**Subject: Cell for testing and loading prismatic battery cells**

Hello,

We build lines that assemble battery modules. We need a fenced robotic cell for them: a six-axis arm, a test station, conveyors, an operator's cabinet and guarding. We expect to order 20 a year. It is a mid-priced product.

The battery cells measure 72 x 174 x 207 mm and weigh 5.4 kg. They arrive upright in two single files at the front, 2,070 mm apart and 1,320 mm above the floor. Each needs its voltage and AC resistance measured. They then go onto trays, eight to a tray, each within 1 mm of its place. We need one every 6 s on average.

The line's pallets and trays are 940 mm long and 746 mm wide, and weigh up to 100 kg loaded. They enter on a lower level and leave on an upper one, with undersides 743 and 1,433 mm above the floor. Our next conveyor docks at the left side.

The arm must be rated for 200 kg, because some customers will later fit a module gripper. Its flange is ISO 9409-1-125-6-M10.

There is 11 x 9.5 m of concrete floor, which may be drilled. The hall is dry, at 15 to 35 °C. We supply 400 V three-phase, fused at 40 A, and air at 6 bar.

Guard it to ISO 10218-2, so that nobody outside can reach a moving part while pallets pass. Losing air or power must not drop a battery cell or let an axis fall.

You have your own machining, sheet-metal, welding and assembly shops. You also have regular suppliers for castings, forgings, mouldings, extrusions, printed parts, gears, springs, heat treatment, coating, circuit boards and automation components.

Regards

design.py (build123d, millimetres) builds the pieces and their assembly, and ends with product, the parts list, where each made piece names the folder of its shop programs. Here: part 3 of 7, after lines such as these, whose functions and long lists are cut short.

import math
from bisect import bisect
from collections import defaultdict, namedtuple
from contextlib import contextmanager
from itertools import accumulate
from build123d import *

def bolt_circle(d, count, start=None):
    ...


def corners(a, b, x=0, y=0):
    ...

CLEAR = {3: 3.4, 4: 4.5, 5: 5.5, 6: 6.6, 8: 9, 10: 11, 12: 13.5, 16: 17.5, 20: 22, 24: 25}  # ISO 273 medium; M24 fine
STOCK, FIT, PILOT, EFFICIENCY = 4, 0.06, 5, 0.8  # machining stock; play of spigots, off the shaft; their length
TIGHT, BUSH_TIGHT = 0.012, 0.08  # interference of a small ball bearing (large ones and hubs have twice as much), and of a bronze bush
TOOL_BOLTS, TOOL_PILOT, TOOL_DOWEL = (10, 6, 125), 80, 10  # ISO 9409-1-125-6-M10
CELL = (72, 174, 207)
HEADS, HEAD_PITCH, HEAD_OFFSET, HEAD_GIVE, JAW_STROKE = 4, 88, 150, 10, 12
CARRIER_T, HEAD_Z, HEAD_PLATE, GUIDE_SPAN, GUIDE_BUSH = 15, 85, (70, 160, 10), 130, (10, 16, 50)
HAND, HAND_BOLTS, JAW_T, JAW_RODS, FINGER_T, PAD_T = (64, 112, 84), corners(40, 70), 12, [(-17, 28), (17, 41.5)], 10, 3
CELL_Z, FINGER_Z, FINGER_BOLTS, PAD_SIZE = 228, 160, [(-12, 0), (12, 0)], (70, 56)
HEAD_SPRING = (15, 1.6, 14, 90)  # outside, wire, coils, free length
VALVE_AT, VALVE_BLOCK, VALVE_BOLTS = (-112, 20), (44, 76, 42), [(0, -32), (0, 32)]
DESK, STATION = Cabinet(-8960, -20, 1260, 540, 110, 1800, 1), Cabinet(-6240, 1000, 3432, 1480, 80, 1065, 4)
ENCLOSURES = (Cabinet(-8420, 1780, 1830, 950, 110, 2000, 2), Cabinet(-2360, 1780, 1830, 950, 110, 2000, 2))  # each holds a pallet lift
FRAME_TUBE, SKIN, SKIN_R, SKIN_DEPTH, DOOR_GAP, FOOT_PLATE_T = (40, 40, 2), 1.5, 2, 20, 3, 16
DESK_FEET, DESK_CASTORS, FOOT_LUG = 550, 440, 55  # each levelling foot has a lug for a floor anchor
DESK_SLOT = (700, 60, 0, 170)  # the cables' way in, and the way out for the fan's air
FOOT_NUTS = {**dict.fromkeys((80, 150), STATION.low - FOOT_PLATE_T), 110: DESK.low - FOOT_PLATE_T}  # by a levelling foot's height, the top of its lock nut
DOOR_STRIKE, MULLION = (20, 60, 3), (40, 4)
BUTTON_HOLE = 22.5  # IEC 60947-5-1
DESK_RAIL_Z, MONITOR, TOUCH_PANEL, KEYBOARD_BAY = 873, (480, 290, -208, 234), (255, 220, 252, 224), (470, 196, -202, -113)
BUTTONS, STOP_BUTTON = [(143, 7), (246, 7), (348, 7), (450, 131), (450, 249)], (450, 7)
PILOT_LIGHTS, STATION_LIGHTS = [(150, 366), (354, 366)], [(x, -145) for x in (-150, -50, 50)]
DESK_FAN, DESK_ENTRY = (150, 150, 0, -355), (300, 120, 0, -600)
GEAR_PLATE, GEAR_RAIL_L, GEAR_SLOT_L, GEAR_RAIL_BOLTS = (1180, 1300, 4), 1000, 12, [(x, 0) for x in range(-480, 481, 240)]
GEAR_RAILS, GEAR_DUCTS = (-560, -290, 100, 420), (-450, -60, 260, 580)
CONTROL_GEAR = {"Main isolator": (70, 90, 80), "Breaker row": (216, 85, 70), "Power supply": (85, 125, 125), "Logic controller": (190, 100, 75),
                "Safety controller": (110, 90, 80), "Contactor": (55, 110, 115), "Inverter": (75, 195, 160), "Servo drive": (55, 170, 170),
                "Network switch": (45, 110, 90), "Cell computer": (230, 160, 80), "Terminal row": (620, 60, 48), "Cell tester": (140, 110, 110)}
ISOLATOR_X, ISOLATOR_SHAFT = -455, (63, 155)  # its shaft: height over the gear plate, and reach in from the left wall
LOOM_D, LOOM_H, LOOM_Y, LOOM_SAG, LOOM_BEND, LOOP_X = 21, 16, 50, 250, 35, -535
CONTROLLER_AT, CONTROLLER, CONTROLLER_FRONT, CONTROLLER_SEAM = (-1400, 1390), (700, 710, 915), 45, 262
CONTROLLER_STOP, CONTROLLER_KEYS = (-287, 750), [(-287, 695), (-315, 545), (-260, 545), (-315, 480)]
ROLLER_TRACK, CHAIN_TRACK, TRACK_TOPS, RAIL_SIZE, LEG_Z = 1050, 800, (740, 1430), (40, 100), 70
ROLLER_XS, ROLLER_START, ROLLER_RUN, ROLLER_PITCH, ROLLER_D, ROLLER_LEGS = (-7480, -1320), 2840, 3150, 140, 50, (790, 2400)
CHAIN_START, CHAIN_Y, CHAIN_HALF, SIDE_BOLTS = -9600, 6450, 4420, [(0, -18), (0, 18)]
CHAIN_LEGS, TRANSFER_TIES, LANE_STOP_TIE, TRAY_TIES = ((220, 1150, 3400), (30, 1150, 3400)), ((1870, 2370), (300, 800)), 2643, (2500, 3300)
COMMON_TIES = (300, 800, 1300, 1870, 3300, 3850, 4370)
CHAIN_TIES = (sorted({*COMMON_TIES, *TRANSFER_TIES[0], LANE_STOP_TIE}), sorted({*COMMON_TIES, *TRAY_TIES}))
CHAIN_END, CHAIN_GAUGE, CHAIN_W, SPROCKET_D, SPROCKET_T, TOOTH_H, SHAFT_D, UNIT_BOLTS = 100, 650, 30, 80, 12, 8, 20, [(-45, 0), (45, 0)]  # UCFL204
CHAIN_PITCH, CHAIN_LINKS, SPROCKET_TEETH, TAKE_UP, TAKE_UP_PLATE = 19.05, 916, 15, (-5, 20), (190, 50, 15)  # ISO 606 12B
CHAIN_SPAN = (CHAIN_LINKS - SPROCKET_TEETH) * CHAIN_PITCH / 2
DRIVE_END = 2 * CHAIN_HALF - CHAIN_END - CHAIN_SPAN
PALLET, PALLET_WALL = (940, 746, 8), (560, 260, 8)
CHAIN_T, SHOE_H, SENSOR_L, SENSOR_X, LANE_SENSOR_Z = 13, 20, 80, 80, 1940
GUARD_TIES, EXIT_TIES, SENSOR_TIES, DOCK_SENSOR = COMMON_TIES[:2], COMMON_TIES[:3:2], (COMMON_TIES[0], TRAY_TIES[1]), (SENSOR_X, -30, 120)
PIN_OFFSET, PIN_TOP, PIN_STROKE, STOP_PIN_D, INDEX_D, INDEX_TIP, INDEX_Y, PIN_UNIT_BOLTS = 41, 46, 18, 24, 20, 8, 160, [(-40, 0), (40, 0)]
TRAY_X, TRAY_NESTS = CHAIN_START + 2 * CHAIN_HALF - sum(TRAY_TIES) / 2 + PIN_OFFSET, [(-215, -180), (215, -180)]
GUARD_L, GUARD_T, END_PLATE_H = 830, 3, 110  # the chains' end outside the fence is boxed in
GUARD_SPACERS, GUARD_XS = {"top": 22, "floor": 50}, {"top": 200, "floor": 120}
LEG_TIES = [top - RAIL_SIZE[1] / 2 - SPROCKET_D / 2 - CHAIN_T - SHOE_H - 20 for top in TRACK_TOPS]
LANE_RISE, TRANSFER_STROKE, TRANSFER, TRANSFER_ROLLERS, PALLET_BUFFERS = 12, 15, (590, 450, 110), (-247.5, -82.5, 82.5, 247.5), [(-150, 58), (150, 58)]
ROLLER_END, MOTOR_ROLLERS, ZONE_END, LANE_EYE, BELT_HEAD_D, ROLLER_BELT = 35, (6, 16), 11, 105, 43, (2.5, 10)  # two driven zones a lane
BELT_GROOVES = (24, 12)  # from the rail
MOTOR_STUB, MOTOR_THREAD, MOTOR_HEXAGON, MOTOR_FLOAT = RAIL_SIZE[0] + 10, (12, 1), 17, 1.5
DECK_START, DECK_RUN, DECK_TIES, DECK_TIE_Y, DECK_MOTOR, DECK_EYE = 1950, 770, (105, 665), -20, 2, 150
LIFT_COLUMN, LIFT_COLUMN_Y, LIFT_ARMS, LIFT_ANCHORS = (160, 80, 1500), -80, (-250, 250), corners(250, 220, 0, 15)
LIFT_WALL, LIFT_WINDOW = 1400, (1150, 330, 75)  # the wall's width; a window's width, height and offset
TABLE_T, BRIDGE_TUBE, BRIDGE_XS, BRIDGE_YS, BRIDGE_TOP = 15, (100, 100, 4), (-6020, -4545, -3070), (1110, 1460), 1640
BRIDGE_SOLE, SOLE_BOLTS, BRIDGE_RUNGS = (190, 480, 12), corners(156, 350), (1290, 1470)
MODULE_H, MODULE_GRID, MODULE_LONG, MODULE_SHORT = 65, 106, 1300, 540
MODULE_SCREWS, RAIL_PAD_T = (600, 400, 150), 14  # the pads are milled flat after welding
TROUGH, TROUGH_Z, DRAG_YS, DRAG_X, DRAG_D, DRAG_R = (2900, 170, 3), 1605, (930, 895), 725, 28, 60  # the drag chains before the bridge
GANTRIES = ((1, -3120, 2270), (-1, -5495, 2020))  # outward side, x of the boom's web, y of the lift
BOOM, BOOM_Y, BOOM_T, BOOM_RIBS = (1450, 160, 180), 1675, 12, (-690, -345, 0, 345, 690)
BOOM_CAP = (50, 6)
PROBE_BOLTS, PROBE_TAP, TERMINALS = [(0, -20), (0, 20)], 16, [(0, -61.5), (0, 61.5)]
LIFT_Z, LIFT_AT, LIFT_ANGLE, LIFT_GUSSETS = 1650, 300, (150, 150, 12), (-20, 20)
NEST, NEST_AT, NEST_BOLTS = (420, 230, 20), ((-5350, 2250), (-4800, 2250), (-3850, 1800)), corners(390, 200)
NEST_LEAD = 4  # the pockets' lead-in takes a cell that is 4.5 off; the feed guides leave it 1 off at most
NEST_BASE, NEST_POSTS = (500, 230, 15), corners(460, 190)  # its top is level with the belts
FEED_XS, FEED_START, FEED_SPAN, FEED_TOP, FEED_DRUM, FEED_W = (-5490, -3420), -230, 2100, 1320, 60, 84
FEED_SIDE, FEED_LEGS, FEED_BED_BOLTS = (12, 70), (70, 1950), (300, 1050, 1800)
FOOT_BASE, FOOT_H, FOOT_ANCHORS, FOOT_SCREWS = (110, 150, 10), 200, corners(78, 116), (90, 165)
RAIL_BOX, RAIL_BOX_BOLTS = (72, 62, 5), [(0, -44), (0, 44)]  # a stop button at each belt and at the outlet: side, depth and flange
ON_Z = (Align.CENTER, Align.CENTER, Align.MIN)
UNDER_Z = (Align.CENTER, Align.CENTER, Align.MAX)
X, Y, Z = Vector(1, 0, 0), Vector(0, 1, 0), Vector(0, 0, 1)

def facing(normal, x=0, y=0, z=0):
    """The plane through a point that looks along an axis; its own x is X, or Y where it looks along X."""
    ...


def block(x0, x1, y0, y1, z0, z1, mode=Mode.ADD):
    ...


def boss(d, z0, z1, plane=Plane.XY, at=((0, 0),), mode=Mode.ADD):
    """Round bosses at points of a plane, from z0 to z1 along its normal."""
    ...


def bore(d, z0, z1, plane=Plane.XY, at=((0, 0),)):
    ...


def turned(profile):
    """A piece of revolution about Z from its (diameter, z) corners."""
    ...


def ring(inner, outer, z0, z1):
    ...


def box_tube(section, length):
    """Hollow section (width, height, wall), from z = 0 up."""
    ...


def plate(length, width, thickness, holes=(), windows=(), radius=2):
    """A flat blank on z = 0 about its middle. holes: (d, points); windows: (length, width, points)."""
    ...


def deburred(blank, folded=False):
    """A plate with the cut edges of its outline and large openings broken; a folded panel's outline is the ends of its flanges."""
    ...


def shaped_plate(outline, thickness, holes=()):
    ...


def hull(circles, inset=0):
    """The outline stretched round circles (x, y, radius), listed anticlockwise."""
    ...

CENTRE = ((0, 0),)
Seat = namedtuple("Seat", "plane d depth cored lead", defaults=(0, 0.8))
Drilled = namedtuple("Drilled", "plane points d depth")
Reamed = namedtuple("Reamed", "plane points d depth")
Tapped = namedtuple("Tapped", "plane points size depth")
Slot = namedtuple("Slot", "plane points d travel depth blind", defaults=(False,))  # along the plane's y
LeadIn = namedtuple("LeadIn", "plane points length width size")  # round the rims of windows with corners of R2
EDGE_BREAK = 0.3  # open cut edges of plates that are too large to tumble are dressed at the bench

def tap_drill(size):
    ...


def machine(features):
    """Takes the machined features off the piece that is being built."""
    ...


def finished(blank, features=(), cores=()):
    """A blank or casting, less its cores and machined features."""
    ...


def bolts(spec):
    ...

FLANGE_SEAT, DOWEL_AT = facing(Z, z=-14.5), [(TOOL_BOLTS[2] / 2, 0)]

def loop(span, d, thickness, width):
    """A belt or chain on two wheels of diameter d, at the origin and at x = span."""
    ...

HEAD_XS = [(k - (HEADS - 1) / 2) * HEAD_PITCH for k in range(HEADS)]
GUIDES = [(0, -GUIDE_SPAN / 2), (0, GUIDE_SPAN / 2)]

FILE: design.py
CARRIER_TOP, HEAD_TOP, JAW_Y = facing(Z, z=CARRIER_T), facing(Z, z=HEAD_PLATE[2]), CELL[1] / 2 + PAD_T - 0.3
CARRIER_FEATURES = [Seat(facing(-Z), TOOL_PILOT, 5)]
CARRIER_HOLES = [Reamed(CARRIER_TOP, [(x, HEAD_OFFSET + y) for x in HEAD_XS for _, y in GUIDES], GUIDE_BUSH[1], CARRIER_T + 1),
                 Reamed(CARRIER_TOP, DOWEL_AT, TOOL_DOWEL, CARRIER_T + 1), Drilled(CARRIER_TOP, bolts(TOOL_BOLTS), CLEAR[10], CARRIER_T),
                 Tapped(CARRIER_TOP, [(VALVE_AT[0] + x, VALVE_AT[1] + y) for x, y in VALVE_BOLTS], 5, CARRIER_T + 2)]
HEAD_PLATE_FEATURES = [Drilled(HEAD_TOP, HAND_BOLTS, CLEAR[6], HEAD_PLATE[2]), Tapped(HEAD_TOP, GUIDES, 8, HEAD_PLATE[2] + 3), Tapped(HEAD_TOP, CENTRE, 6, HEAD_PLATE[2] + 3)]


def make_carrier_plate():
    with BuildPart() as carrier:
        extrude(hull([(0, 0, 84), (150, 0, 30), (168, 222, 12), (-168, 222, 12), (-150, 0, 30)]), CARRIER_T)
        machine(CARRIER_FEATURES + CARRIER_HOLES)
    return carrier.part


CENTRING_PROFILE = [(50, -5), (TOOL_PILOT - 1, -5), (TOOL_PILOT - FIT, -4.5), (TOOL_PILOT - FIT, 5.3), (TOOL_PILOT - 1, 5.8), (50, 5.8)]


def make_centring_ring():
    return turned(CENTRING_PROFILE)


def make_guide_bush():
    d, od, length = GUIDE_BUSH
    return turned([(d, CARRIER_T), (od + 3 * TIGHT, CARRIER_T), (od + 3 * TIGHT, 0), (od + 6, 0), (od + 6, CARRIER_T - length), (d, CARRIER_T - length)])


def make_guide_rod():
    top = CARRIER_T - GUIDE_BUSH[2] - HEAD_Z
    return turned([(0, 9), (8, 9), (8, 0), (9.95, 0), (9.95, top), (16, top), (16, top - 7), (0, top - 7)])

def make_head_spring():
    return ring(HEAD_SPRING[0] - 2 * HEAD_SPRING[1], HEAD_SPRING[0], 0, HEAD_Z - CARRIER_T)


def make_head_plate():
    return finished(plate(*HEAD_PLATE, radius=8), HEAD_PLATE_FEATURES)


def make_hand_body():
    with BuildPart() as hand:
        Box(*HAND, align=ON_Z)
        chamfer(hand.edges().filter_by(Axis.Y).group_by(Axis.Z)[-1], 6)
        bore(12, -HAND[1], HAND[1], facing(-Y), [(s * x, z) for x, z in JAW_RODS for s in (-1, 1)])
        bore(6, 0, 12, at=HAND_BOLTS)
        bore(5, HAND[2] - PROBE_TAP, HAND[2], at=PROBE_BOLTS)
    return hand.part


def make_hand_jaw():
    with BuildPart() as jaw:
        block(-28, 28, -JAW_Y, JAW_T - JAW_Y, 10, HAND[2])
        boss(11.95, -40, JAW_Y - JAW_T, facing(-Y), JAW_RODS)
        bore(6, JAW_Y - JAW_T, JAW_Y, facing(-Y), [(x, FINGER_Z - HEAD_Z - HEAD_PLATE[2]) for x, _ in FINGER_BOLTS])
    return jaw.part


FINGER_HOLES = [Drilled(facing(Z, z=FINGER_T), FINGER_BOLTS, CLEAR[6], FINGER_T)]


def make_finger():
    half = [(24, -14), (24, 44), (42, 56), (42, 135)]
    return finished(shaped_plate(half + [(-x, y) for x, y in reversed(half)], FINGER_T), FINGER_HOLES)


def make_finger_pad():
    return plate(*PAD_SIZE, PAD_T)


def make_battery_cell():
    with BuildPart() as cell:
        Box(*CELL, align=ON_Z)
        fillet(cell.edges().filter_by(Axis.Z), 3)
        boss(18, -3, 0, at=TERMINALS)
    return cell.part


def make_probe_head():
    """Its two sprung pins are drawn as a held cell's terminals push them in."""
    with BuildPart() as head:
        add(plate(40, 150, 16, [(CLEAR[5], PROBE_BOLTS)], radius=4))
        boss(8, 16, CELL_Z - HEAD_Z - HEAD_PLATE[2] - HAND[2] - 3, at=TERMINALS)
    return head.part


def make_valve_block():
    with BuildPart() as valves:
        Box(*VALVE_BLOCK[:2], 12, align=ON_Z)
        Box(VALVE_BLOCK[0], 50, VALVE_BLOCK[2], align=ON_Z)
        bore(CLEAR[5], 0, 12, at=VALVE_BOLTS)
    return valves.part


# ---------------------------------------------------------------- cabinets
def make_frame_tube(length):
    return box_tube(FRAME_TUBE, length)


FOOT_TAP = [Tapped(facing(Z, z=FOOT_PLATE_T), CENTRE, 16, FOOT_PLATE_T + 5)]


def make_foot_plate():
    return finished(plate(*FRAME_TUBE[:2], FOOT_PLATE_T), FOOT_TAP)


def anchored_foot(profile):
    with BuildPart() as foot:
        add(turned(profile))
        extrude(hull([(0, 0, 20), (0, -FOOT_LUG, 13)]), FOOT_BASE[2])
        bore(CLEAR[8], 0, FOOT_BASE[2], at=[(0, -FOOT_LUG)])
    return foot.part


def make_levelling_foot(height):
    nut = FOOT_NUTS[height]
    return anchored_foot([(0, 0), (76, 0), (76, 8), (30, 20), (16, 20), (16, nut - 8), (24, nut - 8), (24, nut), (16, nut), (16, height), (0, height)])


def make_castor():
    top = DESK.low - FOOT_PLATE_T
    with BuildPart() as castor:
        boss(75, -14, 14, facing(Y, 20, 0, 38.5))
        block(-22, 36, -19, 19, 34, top)
        boss(16, top, DESK.low - 0.5)
    return castor.part


def tray(length, width, holes=(), windows=(), depth=SKIN_DEPTH):
    """A sheet panel with its face on z = 0 and four edges folded down."""
    outer = SKIN + SKIN_R
    with BuildPart() as panel:
        for plane, across, along in ((Plane.XZ, length, width), (Plane.YZ, width, length)):
            with BuildSketch(plane):
                with Locations((0, -depth)):
                    RectangleRounded(across, 2 * depth, outer)
                    RectangleRounded(across - 2 * SKIN, 2 * (depth - SKIN), SKIN_R, mode=Mode.SUBTRACT)
                    Rectangle(across, depth, align=(Align.CENTER, Align.MAX), mode=Mode.SUBTRACT)
            extrude(amount=along / 2 - outer, both=True)
        for d, points in holes:
            bore(d, -SKIN, 0, at=points)
        for a, b, x, y in windows:
            block(x - a / 2, x + a / 2, y - b / 2, y + b / 2, -SKIN, 0, Mode.SUBTRACT)
    return panel.part


def opening(c):
    """Clear width of a door's bay, clear depth and clear height of a cabinet's frame."""
    t = FRAME_TUBE[0]
    return (c.width - t) // c.bays - t, c.depth - 2 * t, c.high - c.low - 2 * t


def latch_points(width, heights):
    return [(width / 2 - 55, z) for z in heights]


def door(width, height, latches, holes=(), windows=()):
    return tray(width - 2 * DOOR_GAP, height - 2 * DOOR_GAP, [(BUTTON_HOLE, latch_points(width, latches)), *holes], windows)


def cut_out(device):
    return (device[0] - 40, device[1] - 40, *device[2:])


def device_bolts(device):
    return corners(device[0] - 20, device[1] - 20, *device[2:])


DOORS = {"Desk upper door": (opening(DESK)[0], DESK.high - DESK_RAIL_Z - 60, (-318, 318)), "Desk lower door": (opening(DESK)[0], DESK_RAIL_Z - DESK.low - 60, (-234, 234)),
         "Enclosure door": (*opening(ENCLOSURES[0])[::2], (0,)), "Enclosure side door": (opening(ENCLOSURES[0])[1] // 2, opening(ENCLOSURES[0])[2], (0,)),
         **dict.fromkeys(("Station door", "Station light door"), (*opening(STATION)[::2], (-300, 300)))}


def make_desk_upper_door():
    return door(*DOORS["Desk upper door"], [(BUTTON_HOLE, [*BUTTONS, *PILOT_LIGHTS, STOP_BUTTON]), (CLEAR[4], device_bolts(MONITOR) + device_bolts(TOUCH_PANEL))],
                [cut_out(MONITOR), cut_out(TOUCH_PANEL), KEYBOARD_BAY])


def make_desk_lower_door():
    return door(*DOORS["Desk lower door"])


def make_desk_back():
    return tray(*opening(DESK)[::2])


GEAR_Y, GEAR_Z = DESK.y + DESK.depth - 28, 1000
ISOLATOR_AT = (GEAR_Y - GEAR_PLATE[2] - ISOLATOR_SHAFT[0] - DESK.y - DESK.depth / 2, (DESK.low + DESK.high) / 2 - GEAR_Z - GEAR_RAILS[-1])


def make_desk_side():
    return tray(*opening(DESK)[1:], [(BUTTON_HOLE, [ISOLATOR_AT])])


def make_desk_vent_side():
    return tray(*opening(DESK)[1:], [(CLEAR[4], device_bolts(DESK_FAN) + device_bolts(DESK_ENTRY))], [cut_out(DESK_FAN), cut_out(DESK_ENTRY)])


def tower_point(c):
    return 125 - c.width / 2, 110 - c.depth / 2


def roof(c):
    return tray(c.width - 2 * FRAME_TUBE[0], opening(c)[1], [(BUTTON_HOLE, [tower_point(c)])])


def make_desk_roof():
    return roof(DESK)


def make_desk_floor():
    return deburred(tray(*opening(DESK)[:2], windows=[DESK_SLOT]), folded=True)


def make_slot_grommet():
    length, width = DESK_SLOT[:2]
    with BuildPart() as frame:
        Box(length + 12, width + 12, 2, align=ON_Z)
        Box(length, width, 5, align=UNDER_Z)
        Box(length - 4, width - 4, 12, mode=Mode.SUBTRACT)
    return frame.part


def make_cable_clip():
    with BuildPart() as clip:
        add(plate(38, 38, 2, radius=3))
        Box(12, 10, LOOM_H, align=ON_Z)
        boss(LOOM_D + 4, -6, 6, facing(X, z=LOOM_H))
        bore(LOOM_D, -6, 6, facing(X, z=LOOM_H))
    return clip.part


def make_keyboard_recess():
    return tray(KEYBOARD_BAY[0] + 10, KEYBOARD_BAY[1] + 10, depth=50)


def make_keyboard_shelf():
    return tray(*KEYBOARD_BAY[:2])


def make_enclosure_door():
    return door(*DOORS["Enclosure door"])


def make_enclosure_side_door():
    return door(*DOORS["Enclosure side door"])


BACK_STRIP = (ENCLOSURES[0].width - LIFT_WALL) / 2 - FRAME_TUBE[0]


def make_enclosure_back():
    return tray(BACK_STRIP, opening(ENCLOSURES[0])[2])


def make_lift_wall():
    """The pallets pass its two windows."""
    c, (width, height, x) = ENCLOSURES[0], LIFT_WINDOW
    return deburred(tray(LIFT_WALL, opening(c)[2], windows=[(width, height, x, (c.low + c.high - height) / 2 - top) for top in TRACK_TOPS]), folded=True)


def make_enclosure_side():
    return tray(*opening(ENCLOSURES[0])[1:])


def make_enclosure_roof():
    return roof(ENCLOSURES[0])


GEAR_PLATE_TAPS = [Tapped(facing(Z, z=GEAR_PLATE[2]), [(x, z) for x, _ in GEAR_RAIL_BOLTS for z in GEAR_RAILS + GEAR_DUCTS], 4, 7)]


def make_gear_plate():
    return finished(plate(*GEAR_PLATE), GEAR_PLATE_TAPS)


def fixing_slots(floor):
    """Rails and ducts are sold with a slotted floor; only the slots that take a screw are drawn."""
    with BuildPart() as slots:
        with BuildSketch(), Locations(*GEAR_RAIL_BOLTS):
            SlotOverall(GEAR_SLOT_L, CLEAR[4])
        extrude(amount=floor)
    return slots.part


def make_gear_rail():
    """Top-hat rail, EN 60715 TH35 x 7.5."""
    half = [(13.5, 0), (13.5, 6.5), (17.5, 6.5), (17.5, 7.5), (12.5, 7.5), (12.5, 1)]
    with BuildPart() as rail:
        with BuildSketch(Plane.YZ):
            Polygon(*half, *[(-y, z) for y, z in reversed(half)], align=None)
        extrude(amount=GEAR_RAIL_L / 2, both=True)
        add(fixing_slots(1), mode=Mode.SUBTRACT)
    return rail.part


def make_wiring_duct():
    with BuildPart() as duct:
        Box(GEAR_RAIL_L, 60, 60, align=ON_Z)
        block(-GEAR_RAIL_L, GEAR_RAIL_L, -28, 28, 2, 60, Mode.SUBTRACT)
        add(fixing_slots(2), mode=Mode.SUBTRACT)
    return duct.part


def rail_device(name):
    """Control gear whose foot snaps over the lips of a TH35 rail."""
    width, height, depth = CONTROL_GEAR[name]
    with BuildPart() as device:
        block(-width / 2, width / 2, -height / 2, height / 2, 4, 0.75 * depth)
        block(-width / 2, width / 2, -0.3 * height, 0.3 * height, 8, depth)
        block(-width, width, -17.5, 17.5, 6.5, 7.5, Mode.SUBTRACT)
        block(-width, width, -16.9, 16.9, 0, 7, Mode.SUBTRACT)
    return device.part


def make_main_isolator():
    return finished(rail_device("Main isolator"), [Drilled(facing(-X, -CONTROL_GEAR["Main isolator"][0] / 2, 0, ISOLATOR_SHAFT[0]), CENTRE, 10.1, 20)])


def make_isolator_bush():
    """It reaches from the cabinet's left wall out through the mesh. A padlock passes its dial and the handle when that is turned off."""
    with BuildPart() as bush:
        add(turned([(10.1, -14), (22, -14), (22, 0), (30, 0), (30, 4), (22, 4), (22, 60), (76, 60), (76, 72), (10.1, 72)]))
        block(-2, 10.4, -2, 10.4, 63.95, 68.05, Mode.SUBTRACT)  # room for a quarter turn
        bore(8, 60, 72, at=[(0, 28)])
    return bush.part


def make_isolator_handle():
    with BuildPart() as handle:
        boss(10, -ISOLATOR_SHAFT[1], 80)
        block(0, 10, -2, 2, 64, 68)
        extrude(Pos(0, 0, 72.5) * hull([(-40, 0, 7), (28, 0, 10)]), 20)
        bore(8, 72, 93, at=[(28, 0)])
    return handle.part


def make_door_hinge_fork():
    with BuildPart() as leaf:
        block(-20, -8, -38, 38, 0, 4)
        block(-20, -15, -10, 10, 4, 12)  # the lug on which the open leaf lies
        for s in (-1, 1):
            boss(14, s * 19, s * 38, facing(Y, z=8))
            block(-8, -2, *sorted((s * 19, s * 38)), 0, 4)
        bore(8, -38, 38, facing(Y, z=8))
    return leaf.part


def make_door_hinge_pin():
    """Driven in from above; the band under its head is tight in the fork."""
    return turned([(0, -38), (6.9, -38), (7.9, -37), (7.9, 29), (8.02, 30), (8.02, 38), (12, 38), (12, 40), (10, 41), (0, 41)])


def make_door_hinge_eye():
    with BuildPart() as leaf:
        block(8, 20, -38, 38, 0, 4)
        block(2, 8, -19, 19, 0, 4)
        boss(14, -19, 19, facing(Y, z=8))
        bore(8, -19, 19, facing(Y, z=8))
    return leaf.part


def make_door_strike():
    return plate(*DOOR_STRIKE)


def make_door_latch():
    with BuildPart() as latch:
        with BuildSketch():
            RectangleRounded(28, 115, 6)
        extrude(amount=10)
        block(-8, 8, -50, -22, 4, 10, Mode.SUBTRACT)
        boss(22, -22, 0)
        bore(10.1, -22, 10)
        block(-2, 10.4, -2, 10.4, 1.95, 6.05, Mode.SUBTRACT)  # room for a quarter turn
    return latch.part


CAM_Z = -SKIN_DEPTH - DOOR_STRIKE[2]


def make_latch_spindle():
    with BuildPart() as spindle:
        boss(10, CAM_Z, 10)
        block(0, 10, -2, 2, 2, 6)
        block(-1, 1, -4, 4, 7, 10, Mode.SUBTRACT)
    return spindle.part


def make_latch_tongue():
    with BuildPart() as tongue:
        extrude(Pos(0, 0, CAM_Z) * hull([(0, 0, 10), (40, 0, 8)]), -4)
    return tongue.part


def make_mullion():
    return shaped_plate(corners(MULLION[0], opening(ENCLOSURES[0])[2]), MULLION[1])


def panel_device(device, depth):
    with BuildPart() as unit:
        with BuildSketch():
            RectangleRounded(*device[:2], 4)
        extrude(amount=10)
        Box(device[0] - 42, device[1] - 42, depth, align=UNDER_Z)
        with Locations((0, 0, 8)):
            Box(device[0] - 30, device[1] - 70, 2, align=ON_Z, mode=Mode.SUBTRACT)
        bore(4, 0, 7, at=corners(device[0] - 20, device[1] - 20))
    return unit.part


def make_monitor():
    return panel_device(MONITOR, 50)


def make_touch_panel():
    return panel_device(TOUCH_PANEL, 40)


def make_touch_screen():
    return plate(TOUCH_PANEL[0] - 33, TOUCH_PANEL[1] - 73, 2)


def make_filter_fan():
    with BuildPart() as fan:
        add(panel_device(DESK_FAN, 60))
        with Locations((0, 0, 7)), GridLocations(0, 16, 1, 7):
            Box(DESK_FAN[0] - 30, 9, 8, mode=Mode.SUBTRACT)  # louvres
    return fan.part


def make_socket_panel():
    return panel_device(DESK_ENTRY, 30)


def make_keyboard():
    with BuildPart() as keyboard:
        Box(380, 135, 12, align=ON_Z)
        with GridLocations(0, 23, 1, 5):
            Box(360, 19, 17, align=ON_Z)
    return keyboard.part


def make_push_button():
    return turned([(0, -40), (22, -40), (22, 0), (50, 0), (50, 10), (44, 12), (42, 24), (0, 27)])


def make_pilot_light():
    with BuildPart() as light:
        add(plate(44, 44, 22, radius=5))
        boss(22, -40, 0)
    return light.part


def make_stop_button():
    return turned([(0, -40), (22, -40), (22, 0), (60, 0), (60, 4), (28, 4), (28, 24), (50, 24), (48, 36), (0, 41)])


def make_tower_stem():
    return turned([(10, -14), (22, -14), (22, 0), (64, 0), (60, 14), (25, 22), (25, 90), (56, 100), (56, 150), (0, 150), (0, 100), (10, 100)])


def tower_lamp():
    return turned([(0, 0), (56, 0), (56, 40), (52, 43), (0, 43)])


CONTROLLER_FACE = facing(-Y, y=-CONTROLLER[1] / 2)


def make_robot_controller():
    length, width, height = CONTROLLER
    with BuildPart() as cabinet:
        block(-length / 2, length / 2, CONTROLLER_FRONT - width / 2, width / 2, 85, height)
        chamfer(cabinet.edges().filter_by(Axis.X).group_by(Axis.Z)[-1].sort_by(Axis.Y)[-1], 30)
        block(length / 2 - 30, length / 2 - 10, -width, width, height - 12, height, Mode.SUBTRACT)  # the lid's seam
        block(-length / 2 - 34, length / 2 + 4, -width / 2 - 4, width / 2 + 4, 85, CONTROLLER_SEAM - 7)
        boss(60, 0, 85, at=corners(length - 60, width - 80))
        add(controller_front(-196, length / 2))  # the door
        seam = CONTROLLER_FRONT - width / 2
        block(-196, length / 2, seam - 2, seam, height - 3, height, Mode.SUBTRACT)
        block(length / 2 - 3, length / 2, seam - 2, seam, CONTROLLER_SEAM, height, Mode.SUBTRACT)
        for z in (390, 785):
            boss(16, z - 35, z + 35, at=[(length / 2 - 4, -width / 2 - 3)])  # hinges
    return cabinet.part


def controller_front(x0, x1):
    _, width, height = CONTROLLER
    with BuildPart() as front:
        block(x0, x1, -width / 2, CONTROLLER_FRONT - width / 2, CONTROLLER_SEAM, height)
        chamfer(front.edges().filter_by(Axis.X).group_by(Axis.Z)[-1].sort_by(Axis.Y)[0], 30)
    return front.part


def make_controller_panel():
    with BuildPart() as panel:
        add(controller_front(-CONTROLLER[0] / 2, -200))
        boss(24, 0, 12, CONTROLLER_FACE, CONTROLLER_KEYS)
        bore(22, -42, 0, CONTROLLER_FACE, [CONTROLLER_STOP])
    return panel.part


# ---------------------------------------------------------------- conveyors
T_SLOT = [(20, -20), (20, -4), (16, -4), (16, -10), (13, -10), (7.5, -4.5), (7.5, 4.5), (13, 10), (16, 10), (16, 4), (20, 4)]
PROFILE = [tuple(round(v, 3) for v in Vector(p).rotate(Axis.Z, a))[:2] for a in (0, 90, 180, 270) for p in T_SLOT]  # 40 x 40, slot 8
RAIL_SIDE = [(20, -50), (20, -40), (17, -40), (17, -32), (20, -32), (20, 36), (17, 36), (17, 44), (20, 44), (20, 50), (3, 50), (3, 62)]  # the rib guides the pallets
RAIL_OUTLINE = RAIL_SIDE + [(-x, y) for x, y in reversed(RAIL_SIDE)]
RAIL_VOIDS = [[(s * x, s * y) for x, y in ((-8, 8), (8, 8), (8, 25), (14, 25), (14, 46), (-14, 46), (-14, 25), (-8, 25))] for s in (-1, 1)]
ROLLER_L, CHAIN_IN, ROLLER_DROP = ROLLER_TRACK - 2 * RAIL_SIZE[0], CHAIN_TRACK - 2 * RAIL_SIZE[0], 22
ROLLER_Y = RAIL_SIZE[1] / 2 - ROLLER_DROP


def roller_places(run):
    return range(ROLLER_END, run, ROLLER_PITCH)


def cross_holes(heights):
    return [Drilled(facing(X, 20), [(0, z) for z in heights], CLEAR[8], 40)]


def slotted_profile(length, features, outline=PROFILE, voids=()):
    with BuildPart() as piece:
        with BuildSketch():
            Polygon(*outline, align=None)
            for void in voids:
                Polygon(*void, align=None, mode=Mode.SUBTRACT)
        extrude(amount=length)
        machine(features)
    return piece.part


def end_taps(length):
    return [Tapped(facing(-Z), CENTRE, 8, 22), Tapped(facing(Z, z=length), CENTRE, 8, 22)]


def tie_holes(length):
    top = facing(Y, y=20, z=length / 2)
    under_chains = [Tapped(top, [(0, s * CHAIN_GAUGE / 2) for s in (-1, 1)], 6, 33)]
    fittings = [Tapped(top, [(0, y + x) for y in (-INDEX_Y, 0, INDEX_Y) for x, _ in PIN_UNIT_BOLTS], 6, 33), Drilled(top, [(0, -SENSOR_X), (0, SENSOR_X)], 8.2, 40)]
    over_arms = [Drilled(top, [(0, x) for x in LIFT_ARMS], CLEAR[8], 40)]
    return end_taps(length) + {CHAIN_IN: under_chains + fittings, CHAIN_TRACK: under_chains, ROLLER_L: over_arms}.get(length, [])


def make_tie(length):
    return slotted_profile(length, tie_holes(length))


LEG_H = TRACK_TOPS[1] - 12 - LEG_Z
LEG_BOLTS = [top - RAIL_SIZE[1] / 2 + z for top in TRACK_TOPS for _, z in SIDE_BOLTS]
LEG_HOLES = [*cross_holes([z - LEG_Z for z in (*LEG_BOLTS, *LEG_TIES)]), Tapped(facing(-Z), CENTRE, 10, 32)]


def make_track_leg():
    return slotted_profile(LEG_H, LEG_HOLES)


def make_track_foot(rise=0):
    nut = LEG_Z + rise
    return anchored_foot([(0, 0), (70, 0), (70, 6), (24, 18), (10, 18), (10, nut - 5), (17, nut - 5), (17, nut), (10, nut), (10, nut + 28), (0, nut + 28)])


def side_taps(points, size, depth):
    """Alike in both faces of a rail, so that it serves on either side."""
    return [Tapped(facing(X * s, s * 20), [(y, s * z) for y, z in points], size, depth) for s in (-1, 1)]


def leg_taps(legs):
    return side_taps([(y, z) for z in legs for _, y in SIDE_BOLTS], 8, 15)


def roller_holes(run):
    return Drilled(RAIL_FACE, [(ROLLER_Y, z) for z in roller_places(run)], 12.2, 40)


RAIL_FACE, OUTLET_BOX_Z = facing(X, 20), 420
ROLLER_RAIL_HOLES = [*leg_taps((*ROLLER_LEGS, LANE_SENSOR_Z, LANE_EYE, ROLLER_RUN - LANE_EYE)), roller_holes(ROLLER_RUN)]
DECK_RAIL_HOLES = [*leg_taps([DECK_EYE]), end_taps(DECK_RUN)[0], roller_holes(DECK_RUN), Drilled(RAIL_FACE, [(DECK_TIE_Y, z) for z in DECK_TIES], CLEAR[8], 40)]
CHAIN_RAIL_HOLES = [*leg_taps(CHAIN_LEGS[0]), *cross_holes(CHAIN_TIES[0]), Drilled(RAIL_FACE, [(0, CHAIN_END)], SHAFT_D + 4, 40),
                    Drilled(RAIL_FACE, [(0, CHAIN_END + z) for z, _ in UNIT_BOLTS], tap_drill(10), 40), end_taps(CHAIN_HALF)[0],
                    *side_taps([(0, CHAIN_END + z) for z, _ in UNIT_BOLTS], 10, 26), *side_taps([(0, OUTLET_BOX_Z + z) for _, z in RAIL_BOX_BOLTS], 5, 13)]
DRIVE_RAIL_HOLES = [*leg_taps(CHAIN_LEGS[1]), *cross_holes(CHAIN_TIES[1]), end_taps(CHAIN_HALF)[0]]
TAKE_UP_FACE = facing(X, 20, 0, round(DRIVE_END) - sum(TAKE_UP) / 2)
DRIVE_RAIL_SLOTS = [Slot(TAKE_UP_FACE, points, d, TAKE_UP[1] - TAKE_UP[0], 40) for points, d in ((CENTRE, SHAFT_D + 4), ([(0, z) for z, _ in UNIT_BOLTS], CLEAR[10]))]


def make_roller_rail():
    return slotted_profile(ROLLER_RUN, ROLLER_RAIL_HOLES, RAIL_OUTLINE, RAIL_VOIDS)


def make_deck_rail():
    return slotted_profile(DECK_RUN, DECK_RAIL_HOLES, RAIL_OUTLINE, RAIL_VOIDS)


def make_chain_rail():
    return slotted_profile(CHAIN_HALF, CHAIN_RAIL_HOLES, RAIL_OUTLINE, RAIL_VOIDS)


def make_drive_rail():
    return slotted_profile(CHAIN_HALF, DRIVE_RAIL_SLOTS + DRIVE_RAIL_HOLES, RAIL_OUTLINE, RAIL_VOIDS)


TAKE_UP_NOSE = 130
TAKE_UP_TAPS = [Tapped(facing(Z, z=TAKE_UP_PLATE[2]), UNIT_BOLTS, 10, TAKE_UP_PLATE[2] + 3), Tapped(facing(X, TAKE_UP_NOSE, 0, TAKE_UP_PLATE[2] / 2), CENTRE, 8, 23)]


def make_take_up_plate():
    """It slides inside the rail, and is the nut of a drive bearing's screws and of its draw screw."""
    length, width, thickness = TAKE_UP_PLATE
    with BuildPart() as slider:
        add(shaped_plate(corners(length, width, TAKE_UP_NOSE - length / 2), thickness, [(SHAFT_D + 4, CENTRE)]))
        extrude(hull([(TAKE_UP_NOSE - x, 0, 8) for x in (26, 42)]), thickness, dir=Z, mode=Mode.SUBTRACT)
        machine(TAKE_UP_TAPS)
    return slider.part


def roller_tube():
    """The outside of a roller's tube, whose head at +Z has a groove for each of two belts."""
    end, half = ROLLER_L / 2 - 4, ROLLER_BELT[1] / 2 + 0.1
    groove = ((ROLLER_D, -half), (BELT_HEAD_D, -half), (BELT_HEAD_D, half), (ROLLER_D, half))
    return [(ROLLER_D, -end), *[(d, ROLLER_L / 2 - inset + z) for inset in BELT_GROOVES for d, z in groove], (ROLLER_D, end)]


def axle_end(s, stub=10, play=0):
    """The end of a roller's axle, from its tip to the inside of its collar."""
    return [(d, s * (ROLLER_L / 2 + z)) for d, z in ((0, stub), (12, stub), (12, -play), (18, -play), (18, -4))]


def make_roller():
    return turned([*axle_end(-1), *roller_tube(), *reversed(axle_end(1))])


def make_motor_roller_axle():
    shoulder = -ROLLER_L / 2
    with BuildPart() as axle:
        add(turned([(0, shoulder), (16, shoulder), (16, ROLLER_L / 2 - 4), *reversed(axle_end(1, play=MOTOR_FLOAT))]))
        with BuildSketch(Plane.XY.offset(shoulder)):
            RegularPolygon(MOTOR_HEXAGON / 2, 6, major_radius=False)
        extrude(amount=4)
        boss(MOTOR_THREAD[0], shoulder - MOTOR_STUB, shoulder)
    return axle.part


def make_motor_roller():
    return turned([*roller_tube(), *[(16.05, s * (ROLLER_L / 2 - 4)) for s in (1, -1)]])


def make_roller_belt():
    """Its ribs are left off."""
    return loop(ROLLER_PITCH, BELT_HEAD_D, *ROLLER_BELT)


def make_roller_hub():
    with BuildPart() as hub:
        add(plate(60, 70, 4, [(CLEAR[8], SIDE_BOLTS)]))
        block(20, 240, -35, 35, 0, 40)
    return hub.part


# A transfer hangs between two ties, whose top is z = 0; X runs across the track.
TRANSFER_BOLTS, TRANSFER_GUIDES, TRANSFER_BED = corners(2 * (INDEX_Y + PIN_UNIT_BOLTS[1][0]), TRANSFER_TIES[0][1] - TRANSFER_TIES[0][0]), corners(440, 300), -35
TRANSFER_AXLE_Z, TRANSFER_CHEEK = RAIL_SIZE[1] / 2 - 20 - ROLLER_D / 2, TRANSFER[1] / 2 - 13


def make_transfer_frame():
    length, width, depth = TRANSFER
    with BuildPart() as frame:
        block(-length / 2, length / 2, -width / 2, width / 2, -depth, TRANSFER_BED)
        for x, y in TRANSFER_BOLTS:
            s = math.copysign(1, y)
            block(x - 15, x + 15, s * (width / 2 - 10), s * width / 2, -depth, 8)
            block(x - 15, x + 15, s * width / 2, y + s * 20, 0, 8)
        bore(CLEAR[6], 0, 8, at=TRANSFER_BOLTS)
        bore(20, TRANSFER_BED - 60, TRANSFER_BED, at=TRANSFER_GUIDES)
    return frame.part


def make_transfer_deck():
    half = TRANSFER[0] / 2 - 10
    with BuildPart() as deck:
        block(-half, half, -TRANSFER_CHEEK, TRANSFER_CHEEK, TRANSFER_BED, TRANSFER_AXLE_Z + 15)
        block(-half, half, 10 - TRANSFER_CHEEK, TRANSFER_CHEEK - 10, TRANSFER_BED + 10, ROLLER_D, Mode.SUBTRACT)
        boss(19.95, TRANSFER_BED - 55, TRANSFER_BED, at=TRANSFER_GUIDES)
        bore(12, -TRANSFER_CHEEK, TRANSFER_CHEEK, facing(-Y), [(x, TRANSFER_AXLE_Z) for x in TRANSFER_ROLLERS])
    return deck.part


def make_transfer_roller():
    half = [(0, TRANSFER_CHEEK), (11.95, TRANSFER_CHEEK), (11.95, TRANSFER_CHEEK - 10.1), (ROLLER_D, TRANSFER_CHEEK - 10.1)]
    return turned([*[(d, -z) for d, z in half], *reversed(half)])


SIDE_STOP, SIDE_STOP_L = [(0, -18), (6, -18), (6, 72), (-24, 72), (-24, 66), (0, 66)], 560
SIDE_STOP_HOLES = [Drilled(facing(X, 6, 0, SIDE_STOP_L / 2), [(0, y) for _, y in TRANSFER_BOLTS[1:3]], CLEAR[8], 6)]


def make_side_stop():
    """It halts a pallet that comes in on a raised transfer, so that this is lowered between the rails' ribs."""
    return slotted_profile(SIDE_STOP_L, SIDE_STOP_HOLES, SIDE_STOP)


def make_pallet_buffer():
    """Two of them halt a pallet over the last transfer."""
    length = CHAIN_START + 2 * CHAIN_HALF - ROLLER_XS[1] - PALLET[0] / 2
    return turned([(8, 0), (25, 0), (25, length - 2), (21, length), (0, length), (0, 18), (8, 18)])


# A lift stands on the floor, with its origin under the middle of its deck's closed end.
LANE_MIDDLES = [top + LANE_RISE - RAIL_SIZE[1] / 2 for top in TRACK_TOPS]
LIFT_STROKE, LIFT_ARM_TOP, LIFT_CARRIAGE_H = TRACK_TOPS[1] - TRACK_TOPS[0], LANE_MIDDLES[0] + DECK_TIE_Y - 20, 250
DECK_BOLTS = [(x, y) for x in LIFT_ARMS for y in DECK_TIES]


def make_lift_column():
    width, depth, height = LIFT_COLUMN
    back = LIFT_COLUMN_Y - depth / 2
    with BuildPart() as column:
        block(-150, 150, back, 150, 0, FOOT_BASE[2])
        block(-width / 2, width / 2, back, back + depth, 0, height)
        with BuildSketch(Plane.YZ):
            Polygon((back, 0), (150, 0), (150, 20), (back, 320), align=None)
        extrude(amount=6, both=True)
        block(-70, 70, back, back + 110, height, height + 130)
        boss(125, 0, 290, facing(-X, 0, back + 60, height + 65))
        for s in (-1, 1):
            block(s * (width / 2 - 10), s * width, LIFT_COLUMN_Y - 10, LIFT_COLUMN_Y + 10, LIFT_ARM_TOP - LIFT_CARRIAGE_H - 10, LIFT_ARM_TOP + LIFT_STROKE + 10, Mode.SUBTRACT)
        bore(CLEAR[8], 0, FOOT_BASE[2], at=LIFT_ANCHORS)
    return column.part


def make_lift_carriage():
    half, front, low = LIFT_COLUMN[0] / 2 + 0.05, LIFT_COLUMN_Y + LIFT_COLUMN[1] / 2 + 2, LIFT_ARM_TOP - LIFT_CARRIAGE_H
    with BuildPart() as carriage:
        block(LIFT_ARMS[0] - 20, LIFT_ARMS[1] + 20, front, front + 24, low, LIFT_ARM_TOP)
        for s, x in zip((-1, 1), LIFT_ARMS):
            block(s * half, s * (half + 20), LIFT_COLUMN_Y - 15, front, low, LIFT_ARM_TOP)
            block(s * (half - 10), s * half, LIFT_COLUMN_Y - 9.95, LIFT_COLUMN_Y + 9.95, low, LIFT_ARM_TOP)
            block(x - 20, x + 20, front, DECK_TIES[1] + 25, LIFT_ARM_TOP - 60, LIFT_ARM_TOP)
        bore(8, LIFT_ARM_TOP - 20, LIFT_ARM_TOP, at=DECK_BOLTS)
    return carriage.part


STRIP_BAR, STRIP_TOP, STRIP_LIP, STRIP_GAP = (CHAIN_W, 15), SPROCKET_D / 2 - 20, 5, 16
STRIP_ENDS, STRIP_TIE, STRIP_BAR_TIES = (225, CHAIN_HALF - STRIP_GAP / 2), COMMON_TIES[3], COMMON_TIES[::2]
STRIP_SIDE = [(CHAIN_W / 2 + x, y) for x, y in ((0.2, STRIP_BAR[1]), (0.2, 7), (4, 7), (4, STRIP_TOP + STRIP_LIP), (1, STRIP_TOP + STRIP_LIP), (1, STRIP_TOP))]
WEAR_STRIP = STRIP_SIDE + [(-x, y) for x, y in reversed(STRIP_SIDE)]
STRIP_HOLE = Drilled(facing(Y, y=STRIP_TOP), [(0, -STRIP_TIE)], CLEAR[6], STRIP_TOP)
STRIP_BAR_HOLES = Drilled(facing(Y, y=STRIP_BAR[1] / 2), [(0, -z) for z in STRIP_BAR_TIES], CLEAR[6], STRIP_BAR[1])
STRIP_BAR_PASS = STRIP_BAR_HOLES._replace(points=STRIP_HOLE.points)


def countersink(holes):
    with Locations(*[holes.plane.location * Pos(*p) for p in holes.points]):
        CounterSinkHole(holes.d / 2, 7, holes.depth, 90)


def make_strip_bar():
    with BuildPart() as carrier:
        block(-STRIP_BAR[0] / 2, STRIP_BAR[0] / 2, -STRIP_BAR[1] / 2, STRIP_BAR[1] / 2, *STRIP_ENDS)
        countersink(STRIP_BAR_HOLES)
        machine([STRIP_BAR_PASS])
    return carrier.part


def make_wear_strip():
    with BuildPart() as strip:
        with BuildSketch(Plane.XY.offset(STRIP_ENDS[0])):
            Polygon(*WEAR_STRIP, align=None)
        extrude(amount=STRIP_ENDS[1] - STRIP_ENDS[0], dir=Z)
        countersink(STRIP_HOLE)
    return strip.part


def rail_ends(track):
    return [(s * (track - RAIL_SIZE[0]) / 2, 0) for s in (-1, 1)]


DRAW_SCREWS, GUARD_FLOOR_Y = [(s * (CHAIN_IN - TAKE_UP_PLATE[2]) / 2, 0) for s in (-1, 1)], -20 - GUARD_SPACERS["floor"] - GUARD_T


def make_end_stop(track):
    """Stands 22 above the pallets' underside."""
    holes = rail_ends(track) + (DRAW_SCREWS + PALLET_BUFFERS if track == CHAIN_TRACK else [])
    return shaped_plate(corners(track, END_PLATE_H, 0, 20), 6, [(CLEAR[8], holes)])

def make_chain_guard_end():
    top = RAIL_SIZE[1] / 2
    outline = corners(CHAIN_TRACK, top - GUARD_FLOOR_Y, 0, (top + GUARD_FLOOR_Y) / 2)
    return deburred(shaped_plate(outline, GUARD_T, [(CLEAR[8], [*rail_ends(CHAIN_TRACK), DOCK_SENSOR[:2]])]))


def on_guard_ties(x):
    return [(s * x, z) for z in GUARD_TIES for s in (-1, 1)]


END_PIN = [(0, EXIT_TIES[0] - PIN_OFFSET)]


def make_chain_guard_top():
    """Lies under the pallets, 5 clear of each chain."""
    edge, inner, outer = CHAIN_IN / 2 - 1, (CHAIN_GAUGE - CHAIN_W) / 2 - 5, (CHAIN_GAUGE + CHAIN_W) / 2 + 5
    half = [(edge, 1), (edge, 2 * CHAIN_END), (outer, 2 * CHAIN_END), (outer, 62), (inner, 62), (inner, GUARD_L)]
    holes = [(CLEAR[6], on_guard_ties(GUARD_XS["top"])), (16, on_guard_ties(SENSOR_X)), (STOP_PIN_D + 3, END_PIN)]
    return shaped_plate(half + [(-x, y) for x, y in reversed(half)], GUARD_T, holes)


def make_chain_guard_floor():
    """Lies 17 under the returning chains, which sag 8; its edges are folded up to the rails."""
    width, depth = CHAIN_TRACK - 4, -GUARD_FLOOR_Y - RAIL_SIZE[1] / 2 - 1
    holes = [(CLEAR[6], on_guard_ties(GUARD_XS["floor"])), (10, [*on_guard_ties(SENSOR_X), DOCK_SENSOR[::2]]),
             (44, [*END_PIN, *[(s * CHAIN_GAUGE / 2, CHAIN_LEGS[0][0]) for s in (-1, 1)]])]
    with BuildPart() as floor:
        with BuildSketch(Plane.XZ.offset(-1)), Locations((0, GUARD_T - depth)):
            RectangleRounded(width, 2 * depth, 2 * GUARD_T)
            RectangleRounded(width - 2 * GUARD_T, 2 * (depth - GUARD_T), GUARD_T, mode=Mode.SUBTRACT)
            Rectangle(width, depth, align=(Align.CENTER, Align.MAX), mode=Mode.SUBTRACT)
        extrude(amount=GUARD_L, dir=Y)
        chamfer(floor.faces().filter_by(Axis.Y).edges() + floor.edges().filter_by(Axis.Y).group_by(Axis.Z)[0], EDGE_BREAK)
        for d, points in holes:
            bore(d, 0, GUARD_T, at=points)
    return floor.part


def make_stop_cylinder():
    """Its flange lies on a tie."""
    with BuildPart() as body:
        add(plate(100, 44, 8, [(CLEAR[6], PIN_UNIT_BOLTS)]))
        block(-20, 20, PIN_OFFSET - 20, PIN_OFFSET + 20, -60, 12)
        bore(INDEX_D, -30 - PIN_STROKE, 12, at=[(0, PIN_OFFSET)])
    return body.part


def make_index_cylinder():
    return make_stop_cylinder()


def make_stop_pin():
    return turned([(0, -30), (INDEX_D - 0.1, -30), (INDEX_D - 0.1, 32), (STOP_PIN_D, 32), (STOP_PIN_D, PIN_TOP), (0, PIN_TOP)])


def make_index_pin():
    """Its cone catches a tray that is 6 off; the rails leave it 4 off at most."""
    return turned([(0, -30), (INDEX_D - 0.1, -30), (INDEX_D - 0.1, PIN_TOP - 7), (INDEX_TIP, PIN_TOP + 3), (0, PIN_TOP + 3)])


def make_diamond_pin():
    """Two lands of 3 bear across the track; along it the pin forgives 0.3 of pitch."""
    side = [(INDEX_D / 2, -1.5), (INDEX_D / 2, 1.5), (0, 7)]
    with BuildPart() as pin:
        add(make_index_pin())
        with BuildSketch(Plane.XY.offset(PIN_TOP - 15)):
            Circle(INDEX_D)
            Polygon(*side, *[(-x, -y) for x, y in side], align=None, mode=Mode.SUBTRACT)
        extrude(amount=INDEX_D, mode=Mode.SUBTRACT)
    return pin.part


def make_lane_sensor():
    with BuildPart() as sensor:
        block(-20, 20, -32, 120, 0, 4)
        block(-15, 15, 75, 120, 4, 28)
        bore(CLEAR[8], 0, 4, at=SIDE_BOLTS)
    return sensor.part


SHOE_PROFILE, SHOE_HOLE = [(0, 0), (40, 0), (40, SHOE_H - 5), (30, SHOE_H), (0, SHOE_H)], [Drilled(facing(Z, z=SHOE_H), CENTRE, CLEAR[6], SHOE_H)]


def make_return_shoe():
    """Carries the returning chain."""
    with BuildPart() as shoe:
        add(turned(SHOE_PROFILE))
        countersink(SHOE_HOLE[0])
    return shoe.part


def make_proximity_sensor():
    return turned([(0, -SENSOR_L), (8, -SENSOR_L), (8, 0), (0, 0)])


def make_sunk_screw():
    return turned([(0, -45), (6, -45), (6, -3.72), (13.44, 0), (0, 0)])


SHAFT_REACH, SHAFT_LEAD, CROSS_PIN_Z, CROSS_PIN_D = CHAIN_TRACK / 2 + 32, 1, 25, 6
SHAFT_BODY_D, SHAFT_SHOULDER, SHAFT_FILLET = 25, CHAIN_GAUGE / 2 + 15, 2  # the shafts are thicker where the sprockets are pinned
GEARMOTOR_W, SHRINK_DISC = 130, (50, 22)
SHAFT_HOLES = [Drilled(facing(X, SHAFT_BODY_D / 2), [(0, s * (CHAIN_GAUGE / 2 - CROSS_PIN_Z)) for s in (-1, 1)], CROSS_PIN_D, SHAFT_BODY_D)]


def make_chain_shaft(start=-SHAFT_REACH):
    with BuildPart() as shaft:
        boss(SHAFT_D, start, SHAFT_REACH)
        chamfer(shaft.edges().filter_by(GeomType.CIRCLE), SHAFT_LEAD)
        boss(SHAFT_BODY_D, -SHAFT_SHOULDER, SHAFT_SHOULDER)
        fillet(shaft.edges(Select.LAST).filter_by(GeomType.CIRCLE).group_by(SortBy.RADIUS)[0], SHAFT_FILLET)
        machine(SHAFT_HOLES)
    return shaft.part


def make_drive_shaft():
    """It passes right through the gearmotor and its shrink disc."""
    return make_chain_shaft(-CHAIN_TRACK / 2 - GEARMOTOR_W - SHRINK_DISC[1])


def make_cross_pin():
    return ring(3.6, CROSS_PIN_D + 0.04, -20, 20)


def make_sprocket():
    with BuildPart() as sprocket:
        Cylinder(SPROCKET_D / 2 + TOOTH_H, SPROCKET_T)
        with PolarLocations(SPROCKET_D / 2 + TOOTH_H - 2, SPROCKET_TEETH):
            Cylinder(6, SPROCKET_T, mode=Mode.SUBTRACT)
        boss(44, 0, 34)
        bore(SHAFT_BODY_D, -6, 34)
        bore(CROSS_PIN_D, -22, 22, facing(X, z=CROSS_PIN_Z))
    return sprocket.part


def make_chain():
    """The links are drawn as one band, grooved for the teeth."""
    return finished(loop(CHAIN_SPAN, SPROCKET_D, CHAIN_T, CHAIN_W), cores=[loop(CHAIN_SPAN, SPROCKET_D - 2, TOOTH_H + 1, SPROCKET_T + 0.2)])


def unit_flange():
    """The two-bolt flange and hub that bearings and gearmotors share."""
    extrude(hull([(*UNIT_BOLTS[0], 11.5), (0, -1, 29), (*UNIT_BOLTS[1], 11.5), (0, 1, 29)]), 12)
    boss(56, 0, 32)


def make_flange_housing():
    with BuildPart() as housing:
        unit_flange()
        bore(40, 0, 32)
        bore(12, 0, 12, at=UNIT_BOLTS)
    return housing.part


def make_flange_insert():
    return ring(SHAFT_D - TIGHT, 39.95, 1, 32)


def make_gearmotor():
    with BuildPart() as motor:
        unit_flange()
        block(-36, 36, -70, 50, 30, GEARMOTOR_W)
        boss(125, 70, 290, facing(-Y, z=98))
        bore(40, 0, GEARMOTOR_W)
        bore(12, 0, 12, at=UNIT_BOLTS)
    return motor.part


def make_gearmotor_sleeve():
    """The hollow shaft, with the shrink disc and its six screws outside the case."""
    d, width = SHRINK_DISC
    with BuildPart() as sleeve:
        boss(39.95, 1, GEARMOTOR_W + 2)
        boss(d, GEARMOTOR_W + 2, GEARMOTOR_W + width)
        boss(8, GEARMOTOR_W + width, GEARMOTOR_W + width + 3.5, at=bolt_circle(d - 14, 6))
        bore(SHAFT_D - TIGHT, 0, GEARMOTOR_W + width)
    return sleeve.part


def make_pallet():
    return plate(*PALLET, [(20, corners(800, 0)[:2])], radius=20)


TRAY_TOP = facing(Z, z=PALLET[2])
TRAY_HOLES = [Reamed(TRAY_TOP, [(s * (TRAY_TIES[1] - TRAY_TIES[0]) / 2, INDEX_Y) for s in (-1, 1)], INDEX_D, PALLET[2] + 1),
              Tapped(TRAY_TOP, [(x + a, y + b) for x, y in TRAY_NESTS for a, b in NEST_BOLTS], 8, PALLET[2] + 3)]


def make_cell_tray():
    return finished(deburred(plate(*PALLET, radius=20)), TRAY_HOLES)


def make_pallet_wall():
    return plate(*PALLET_WALL)


# ---------------------------------------------------------------- station, gantries and feed belts
TABLE_Z, TABLE_HALF = STATION.high + TABLE_T, STATION.width / 2
FEED_Z, FEED_LEG_X = FEED_TOP - 2 - FEED_DRUM / 2, FEED_W / 2 + FEED_SIDE[0] + 20
RUNG_L, FEED_TIE = BRIDGE_YS[1] - BRIDGE_YS[0] - BRIDGE_TUBE[1], FEED_W + 2 * FEED_SIDE[0]
FEED_SOLE, FEED_SOLE_BOLTS = (2 * FEED_LEG_X + 100, 50, FOOT_PLATE_T), [(s * (FEED_LEG_X + 35), 0) for s in (-1, 1)]


def make_station_door():
    return door(*DOORS["Station door"])


def make_station_light_door():
    return door(*DOORS["Station light door"], [(BUTTON_HOLE, STATION_LIGHTS)])


def make_station_back():
    return tray(*opening(STATION)[::2])


def make_station_side():
    return tray(*opening(STATION)[1:])


def table_centre(half):
    return STATION.x + TABLE_HALF * (0.5 if half == "Left" else 1.5), STATION.y + STATION.depth / 2


def on_table(half, centres, pattern):
    x0, y0 = table_centre(half)
    return [(x + a - x0, y + b - y0) for x, y in centres for a, b in pattern if abs(x + a - x0) < TABLE_HALF / 2]


def table_taps(half):
    points = on_table(half, [(x, sum(BRIDGE_YS) / 2) for x in BRIDGE_XS], SOLE_BOLTS)
    points += on_table(half, [(x, FEED_START + FEED_LEGS[1]) for x in FEED_XS], FEED_SOLE_BOLTS)
    return [Tapped(facing(Z, z=TABLE_T), points, 8, TABLE_T + 3), Tapped(facing(Z, z=TABLE_T), on_table(half, TABLE_VALVES, VALVE_BOLTS), 5, TABLE_T + 2),
            Tapped(facing(Z, z=TABLE_T), on_table(half, NEST_AT, NEST_POSTS), 12, TABLE_T + 4)]


TABLE_PORTS = [(BRIDGE_XS[1] + out * 250, 1640) for out, *_ in GANTRIES]
TABLE_VALVES = [(x, y + 150) for x, y in TABLE_PORTS]


def make_table_top(half):
    return finished(deburred(plate(TABLE_HALF, STATION.depth, TABLE_T, [(100, on_table(half, TABLE_PORTS, CENTRE))])), table_taps(half))


def make_bridge_sole():
    return plate(*BRIDGE_SOLE, [(10, SOLE_BOLTS)], radius=6)


def make_bridge_post():
    return box_tube(BRIDGE_TUBE, BRIDGE_TOP - RAIL_PAD_T - BEAM_TUBE[1] - TABLE_Z - BRIDGE_SOLE[2])


def module_bolts(length, rows=3):
    """Mounting holes of a linear module, from its middle."""
    if length == MODULE_LONG:
        return [at for x in MODULE_SCREWS[:rows] for at in corners(2 * x, MODULE_GRID)]
    return corners(MODULE_GRID, MODULE_GRID, BOOM_AXIS_Z - LIFT_Z - length / 2)


BRIDGE_L, BOOM_Z = BRIDGE_XS[2] - BRIDGE_XS[0] + 400, BRIDGE_TOP + MODULE_H
BOOM_TOP = BOOM_Z + BOOM_T + BOOM[2]
BOOM_AXIS_Z, BOOM_MODULE, TRACK_X, BEAM_TUBE = BOOM_Z + BOOM_T + BOOM[2] / 2 + 12, 70, 975, (140, 80, 6)
RAIL_PAD, RAIL_PAD_FACE = (MODULE_LONG, 124, RAIL_PAD_T), facing(Z, z=RAIL_PAD_T)
RAIL_PAD_TAPS = [Tapped(RAIL_PAD_FACE, module_bolts(MODULE_LONG), 6, 10)]
TROUGH_Y = BRIDGE_YS[0] - (BEAM_TUBE[0] + TROUGH[1]) / 2


def make_bridge_beam():
    return box_tube(BEAM_TUBE, BRIDGE_L)


def make_rail_pad():
    return finished(plate(*RAIL_PAD), RAIL_PAD_TAPS)


def make_chain_shelf():
    return deburred(plate(*TROUGH, windows=[(100, 36, [(out * (DRAG_X - 30), y - TROUGH_Y) for (out, *_), y in zip(GANTRIES, DRAG_YS)])], radius=10))


def make_boom_cap():
    return plate(BOOM[0], *BOOM_CAP)


def make_module_rail(length):
    with BuildPart() as rail:
        Box(length, 120, 8, align=ON_Z)
        Box(length, 76, 50, align=ON_Z)
        for s in (-1, 1):
            block(20 - length / 2, length / 2 - 20, s * 33, s * 40, 26, 38, Mode.SUBTRACT)
        bore(CLEAR[6], 0, 8, at=module_bolts(length))
    return rail.part


def make_module_slide():
    with BuildPart() as slide:
        block(-62, 62, -62, 62, 26.1, MODULE_H)
        block(-62, 62, -38.05, 38.05, 37.95, 50.05, Mode.SUBTRACT)
        block(-62, 62, -33.05, 33.05, 20, 40, Mode.SUBTRACT)
        bore(6, MODULE_H - 14, MODULE_H, at=corners(MODULE_GRID, MODULE_GRID))
    return slide.part


def make_module_motor():
    with BuildPart() as motor:
        block(0, 100, -30, 30, 2, 62)
        chamfer(motor.edges().filter_by(Axis.X), 6)
    return motor.part


def make_guide_rail():
    return make_module_rail(MODULE_LONG)


def make_guide_slide():
    return make_module_slide()


BOOM_BOLTS = [p for y in BRIDGE_YS for p in corners(MODULE_GRID, MODULE_GRID, y - BOOM_Y)]
BOOM_SOLE_HOLES = [Drilled(facing(Z, z=BOOM_T), BOOM_BOLTS, CLEAR[6], BOOM_T)]
BOOM_WEB_TAPS = [Tapped(facing(Z, BOOM_MODULE, 12, BOOM_T), module_bolts(MODULE_LONG, 2), 6, BOOM_T + 3)]


def make_boom_sole():
    return finished(plate(*BOOM[:2], BOOM_T), BOOM_SOLE_HOLES)


def make_boom_web():
    return finished(plate(BOOM[0], BOOM[2], BOOM_T, windows=[(110, 64, [(x, -20) for x in (-255, -90, 90, 255)])], radius=6), BOOM_WEB_TAPS)


def make_boom_rib():
    return shaped_plate([(0, 10), (10, 0), (140, 0), (140, 20), (30, BOOM[2] - BOOM_CAP[1]), (0, BOOM[2] - BOOM_CAP[1])], BOOM_T)


LIFT_BRACKET_HOLES = [Drilled(facing(-X, 0, 85, 0), corners(MODULE_GRID, MODULE_GRID), CLEAR[6], LIFT_ANGLE[2]),
                      Drilled(facing(-Y, 105), HAND_BOLTS, CLEAR[6], LIFT_ANGLE[2])]


def make_lift_bracket():
    reach, height, wall = LIFT_ANGLE
    with BuildPart() as bracket:
        with BuildSketch():
            Polygon((0, 0), (reach, 0), (reach, wall), (wall, wall), (wall, height), (0, height), align=None)
        extrude(amount=65, both=True)
        machine(LIFT_BRACKET_HOLES)
    return bracket.part


def make_lift_gusset():
    return shaped_plate([(0, 8), (8, 0), (130, 0), (130, 12), (12, 130), (0, 130)], BOOM_T, [(40, [(42, 42)])])


NEST_HOLES = [Drilled(facing(Z, z=NEST[2]), NEST_BOLTS, CLEAR[8], NEST[2])]
NEST_POCKETS = LeadIn(facing(Z, z=NEST[2]), [(x, 0) for x in HEAD_XS], CELL[0] + 1, CELL[1] + 1, NEST_LEAD)
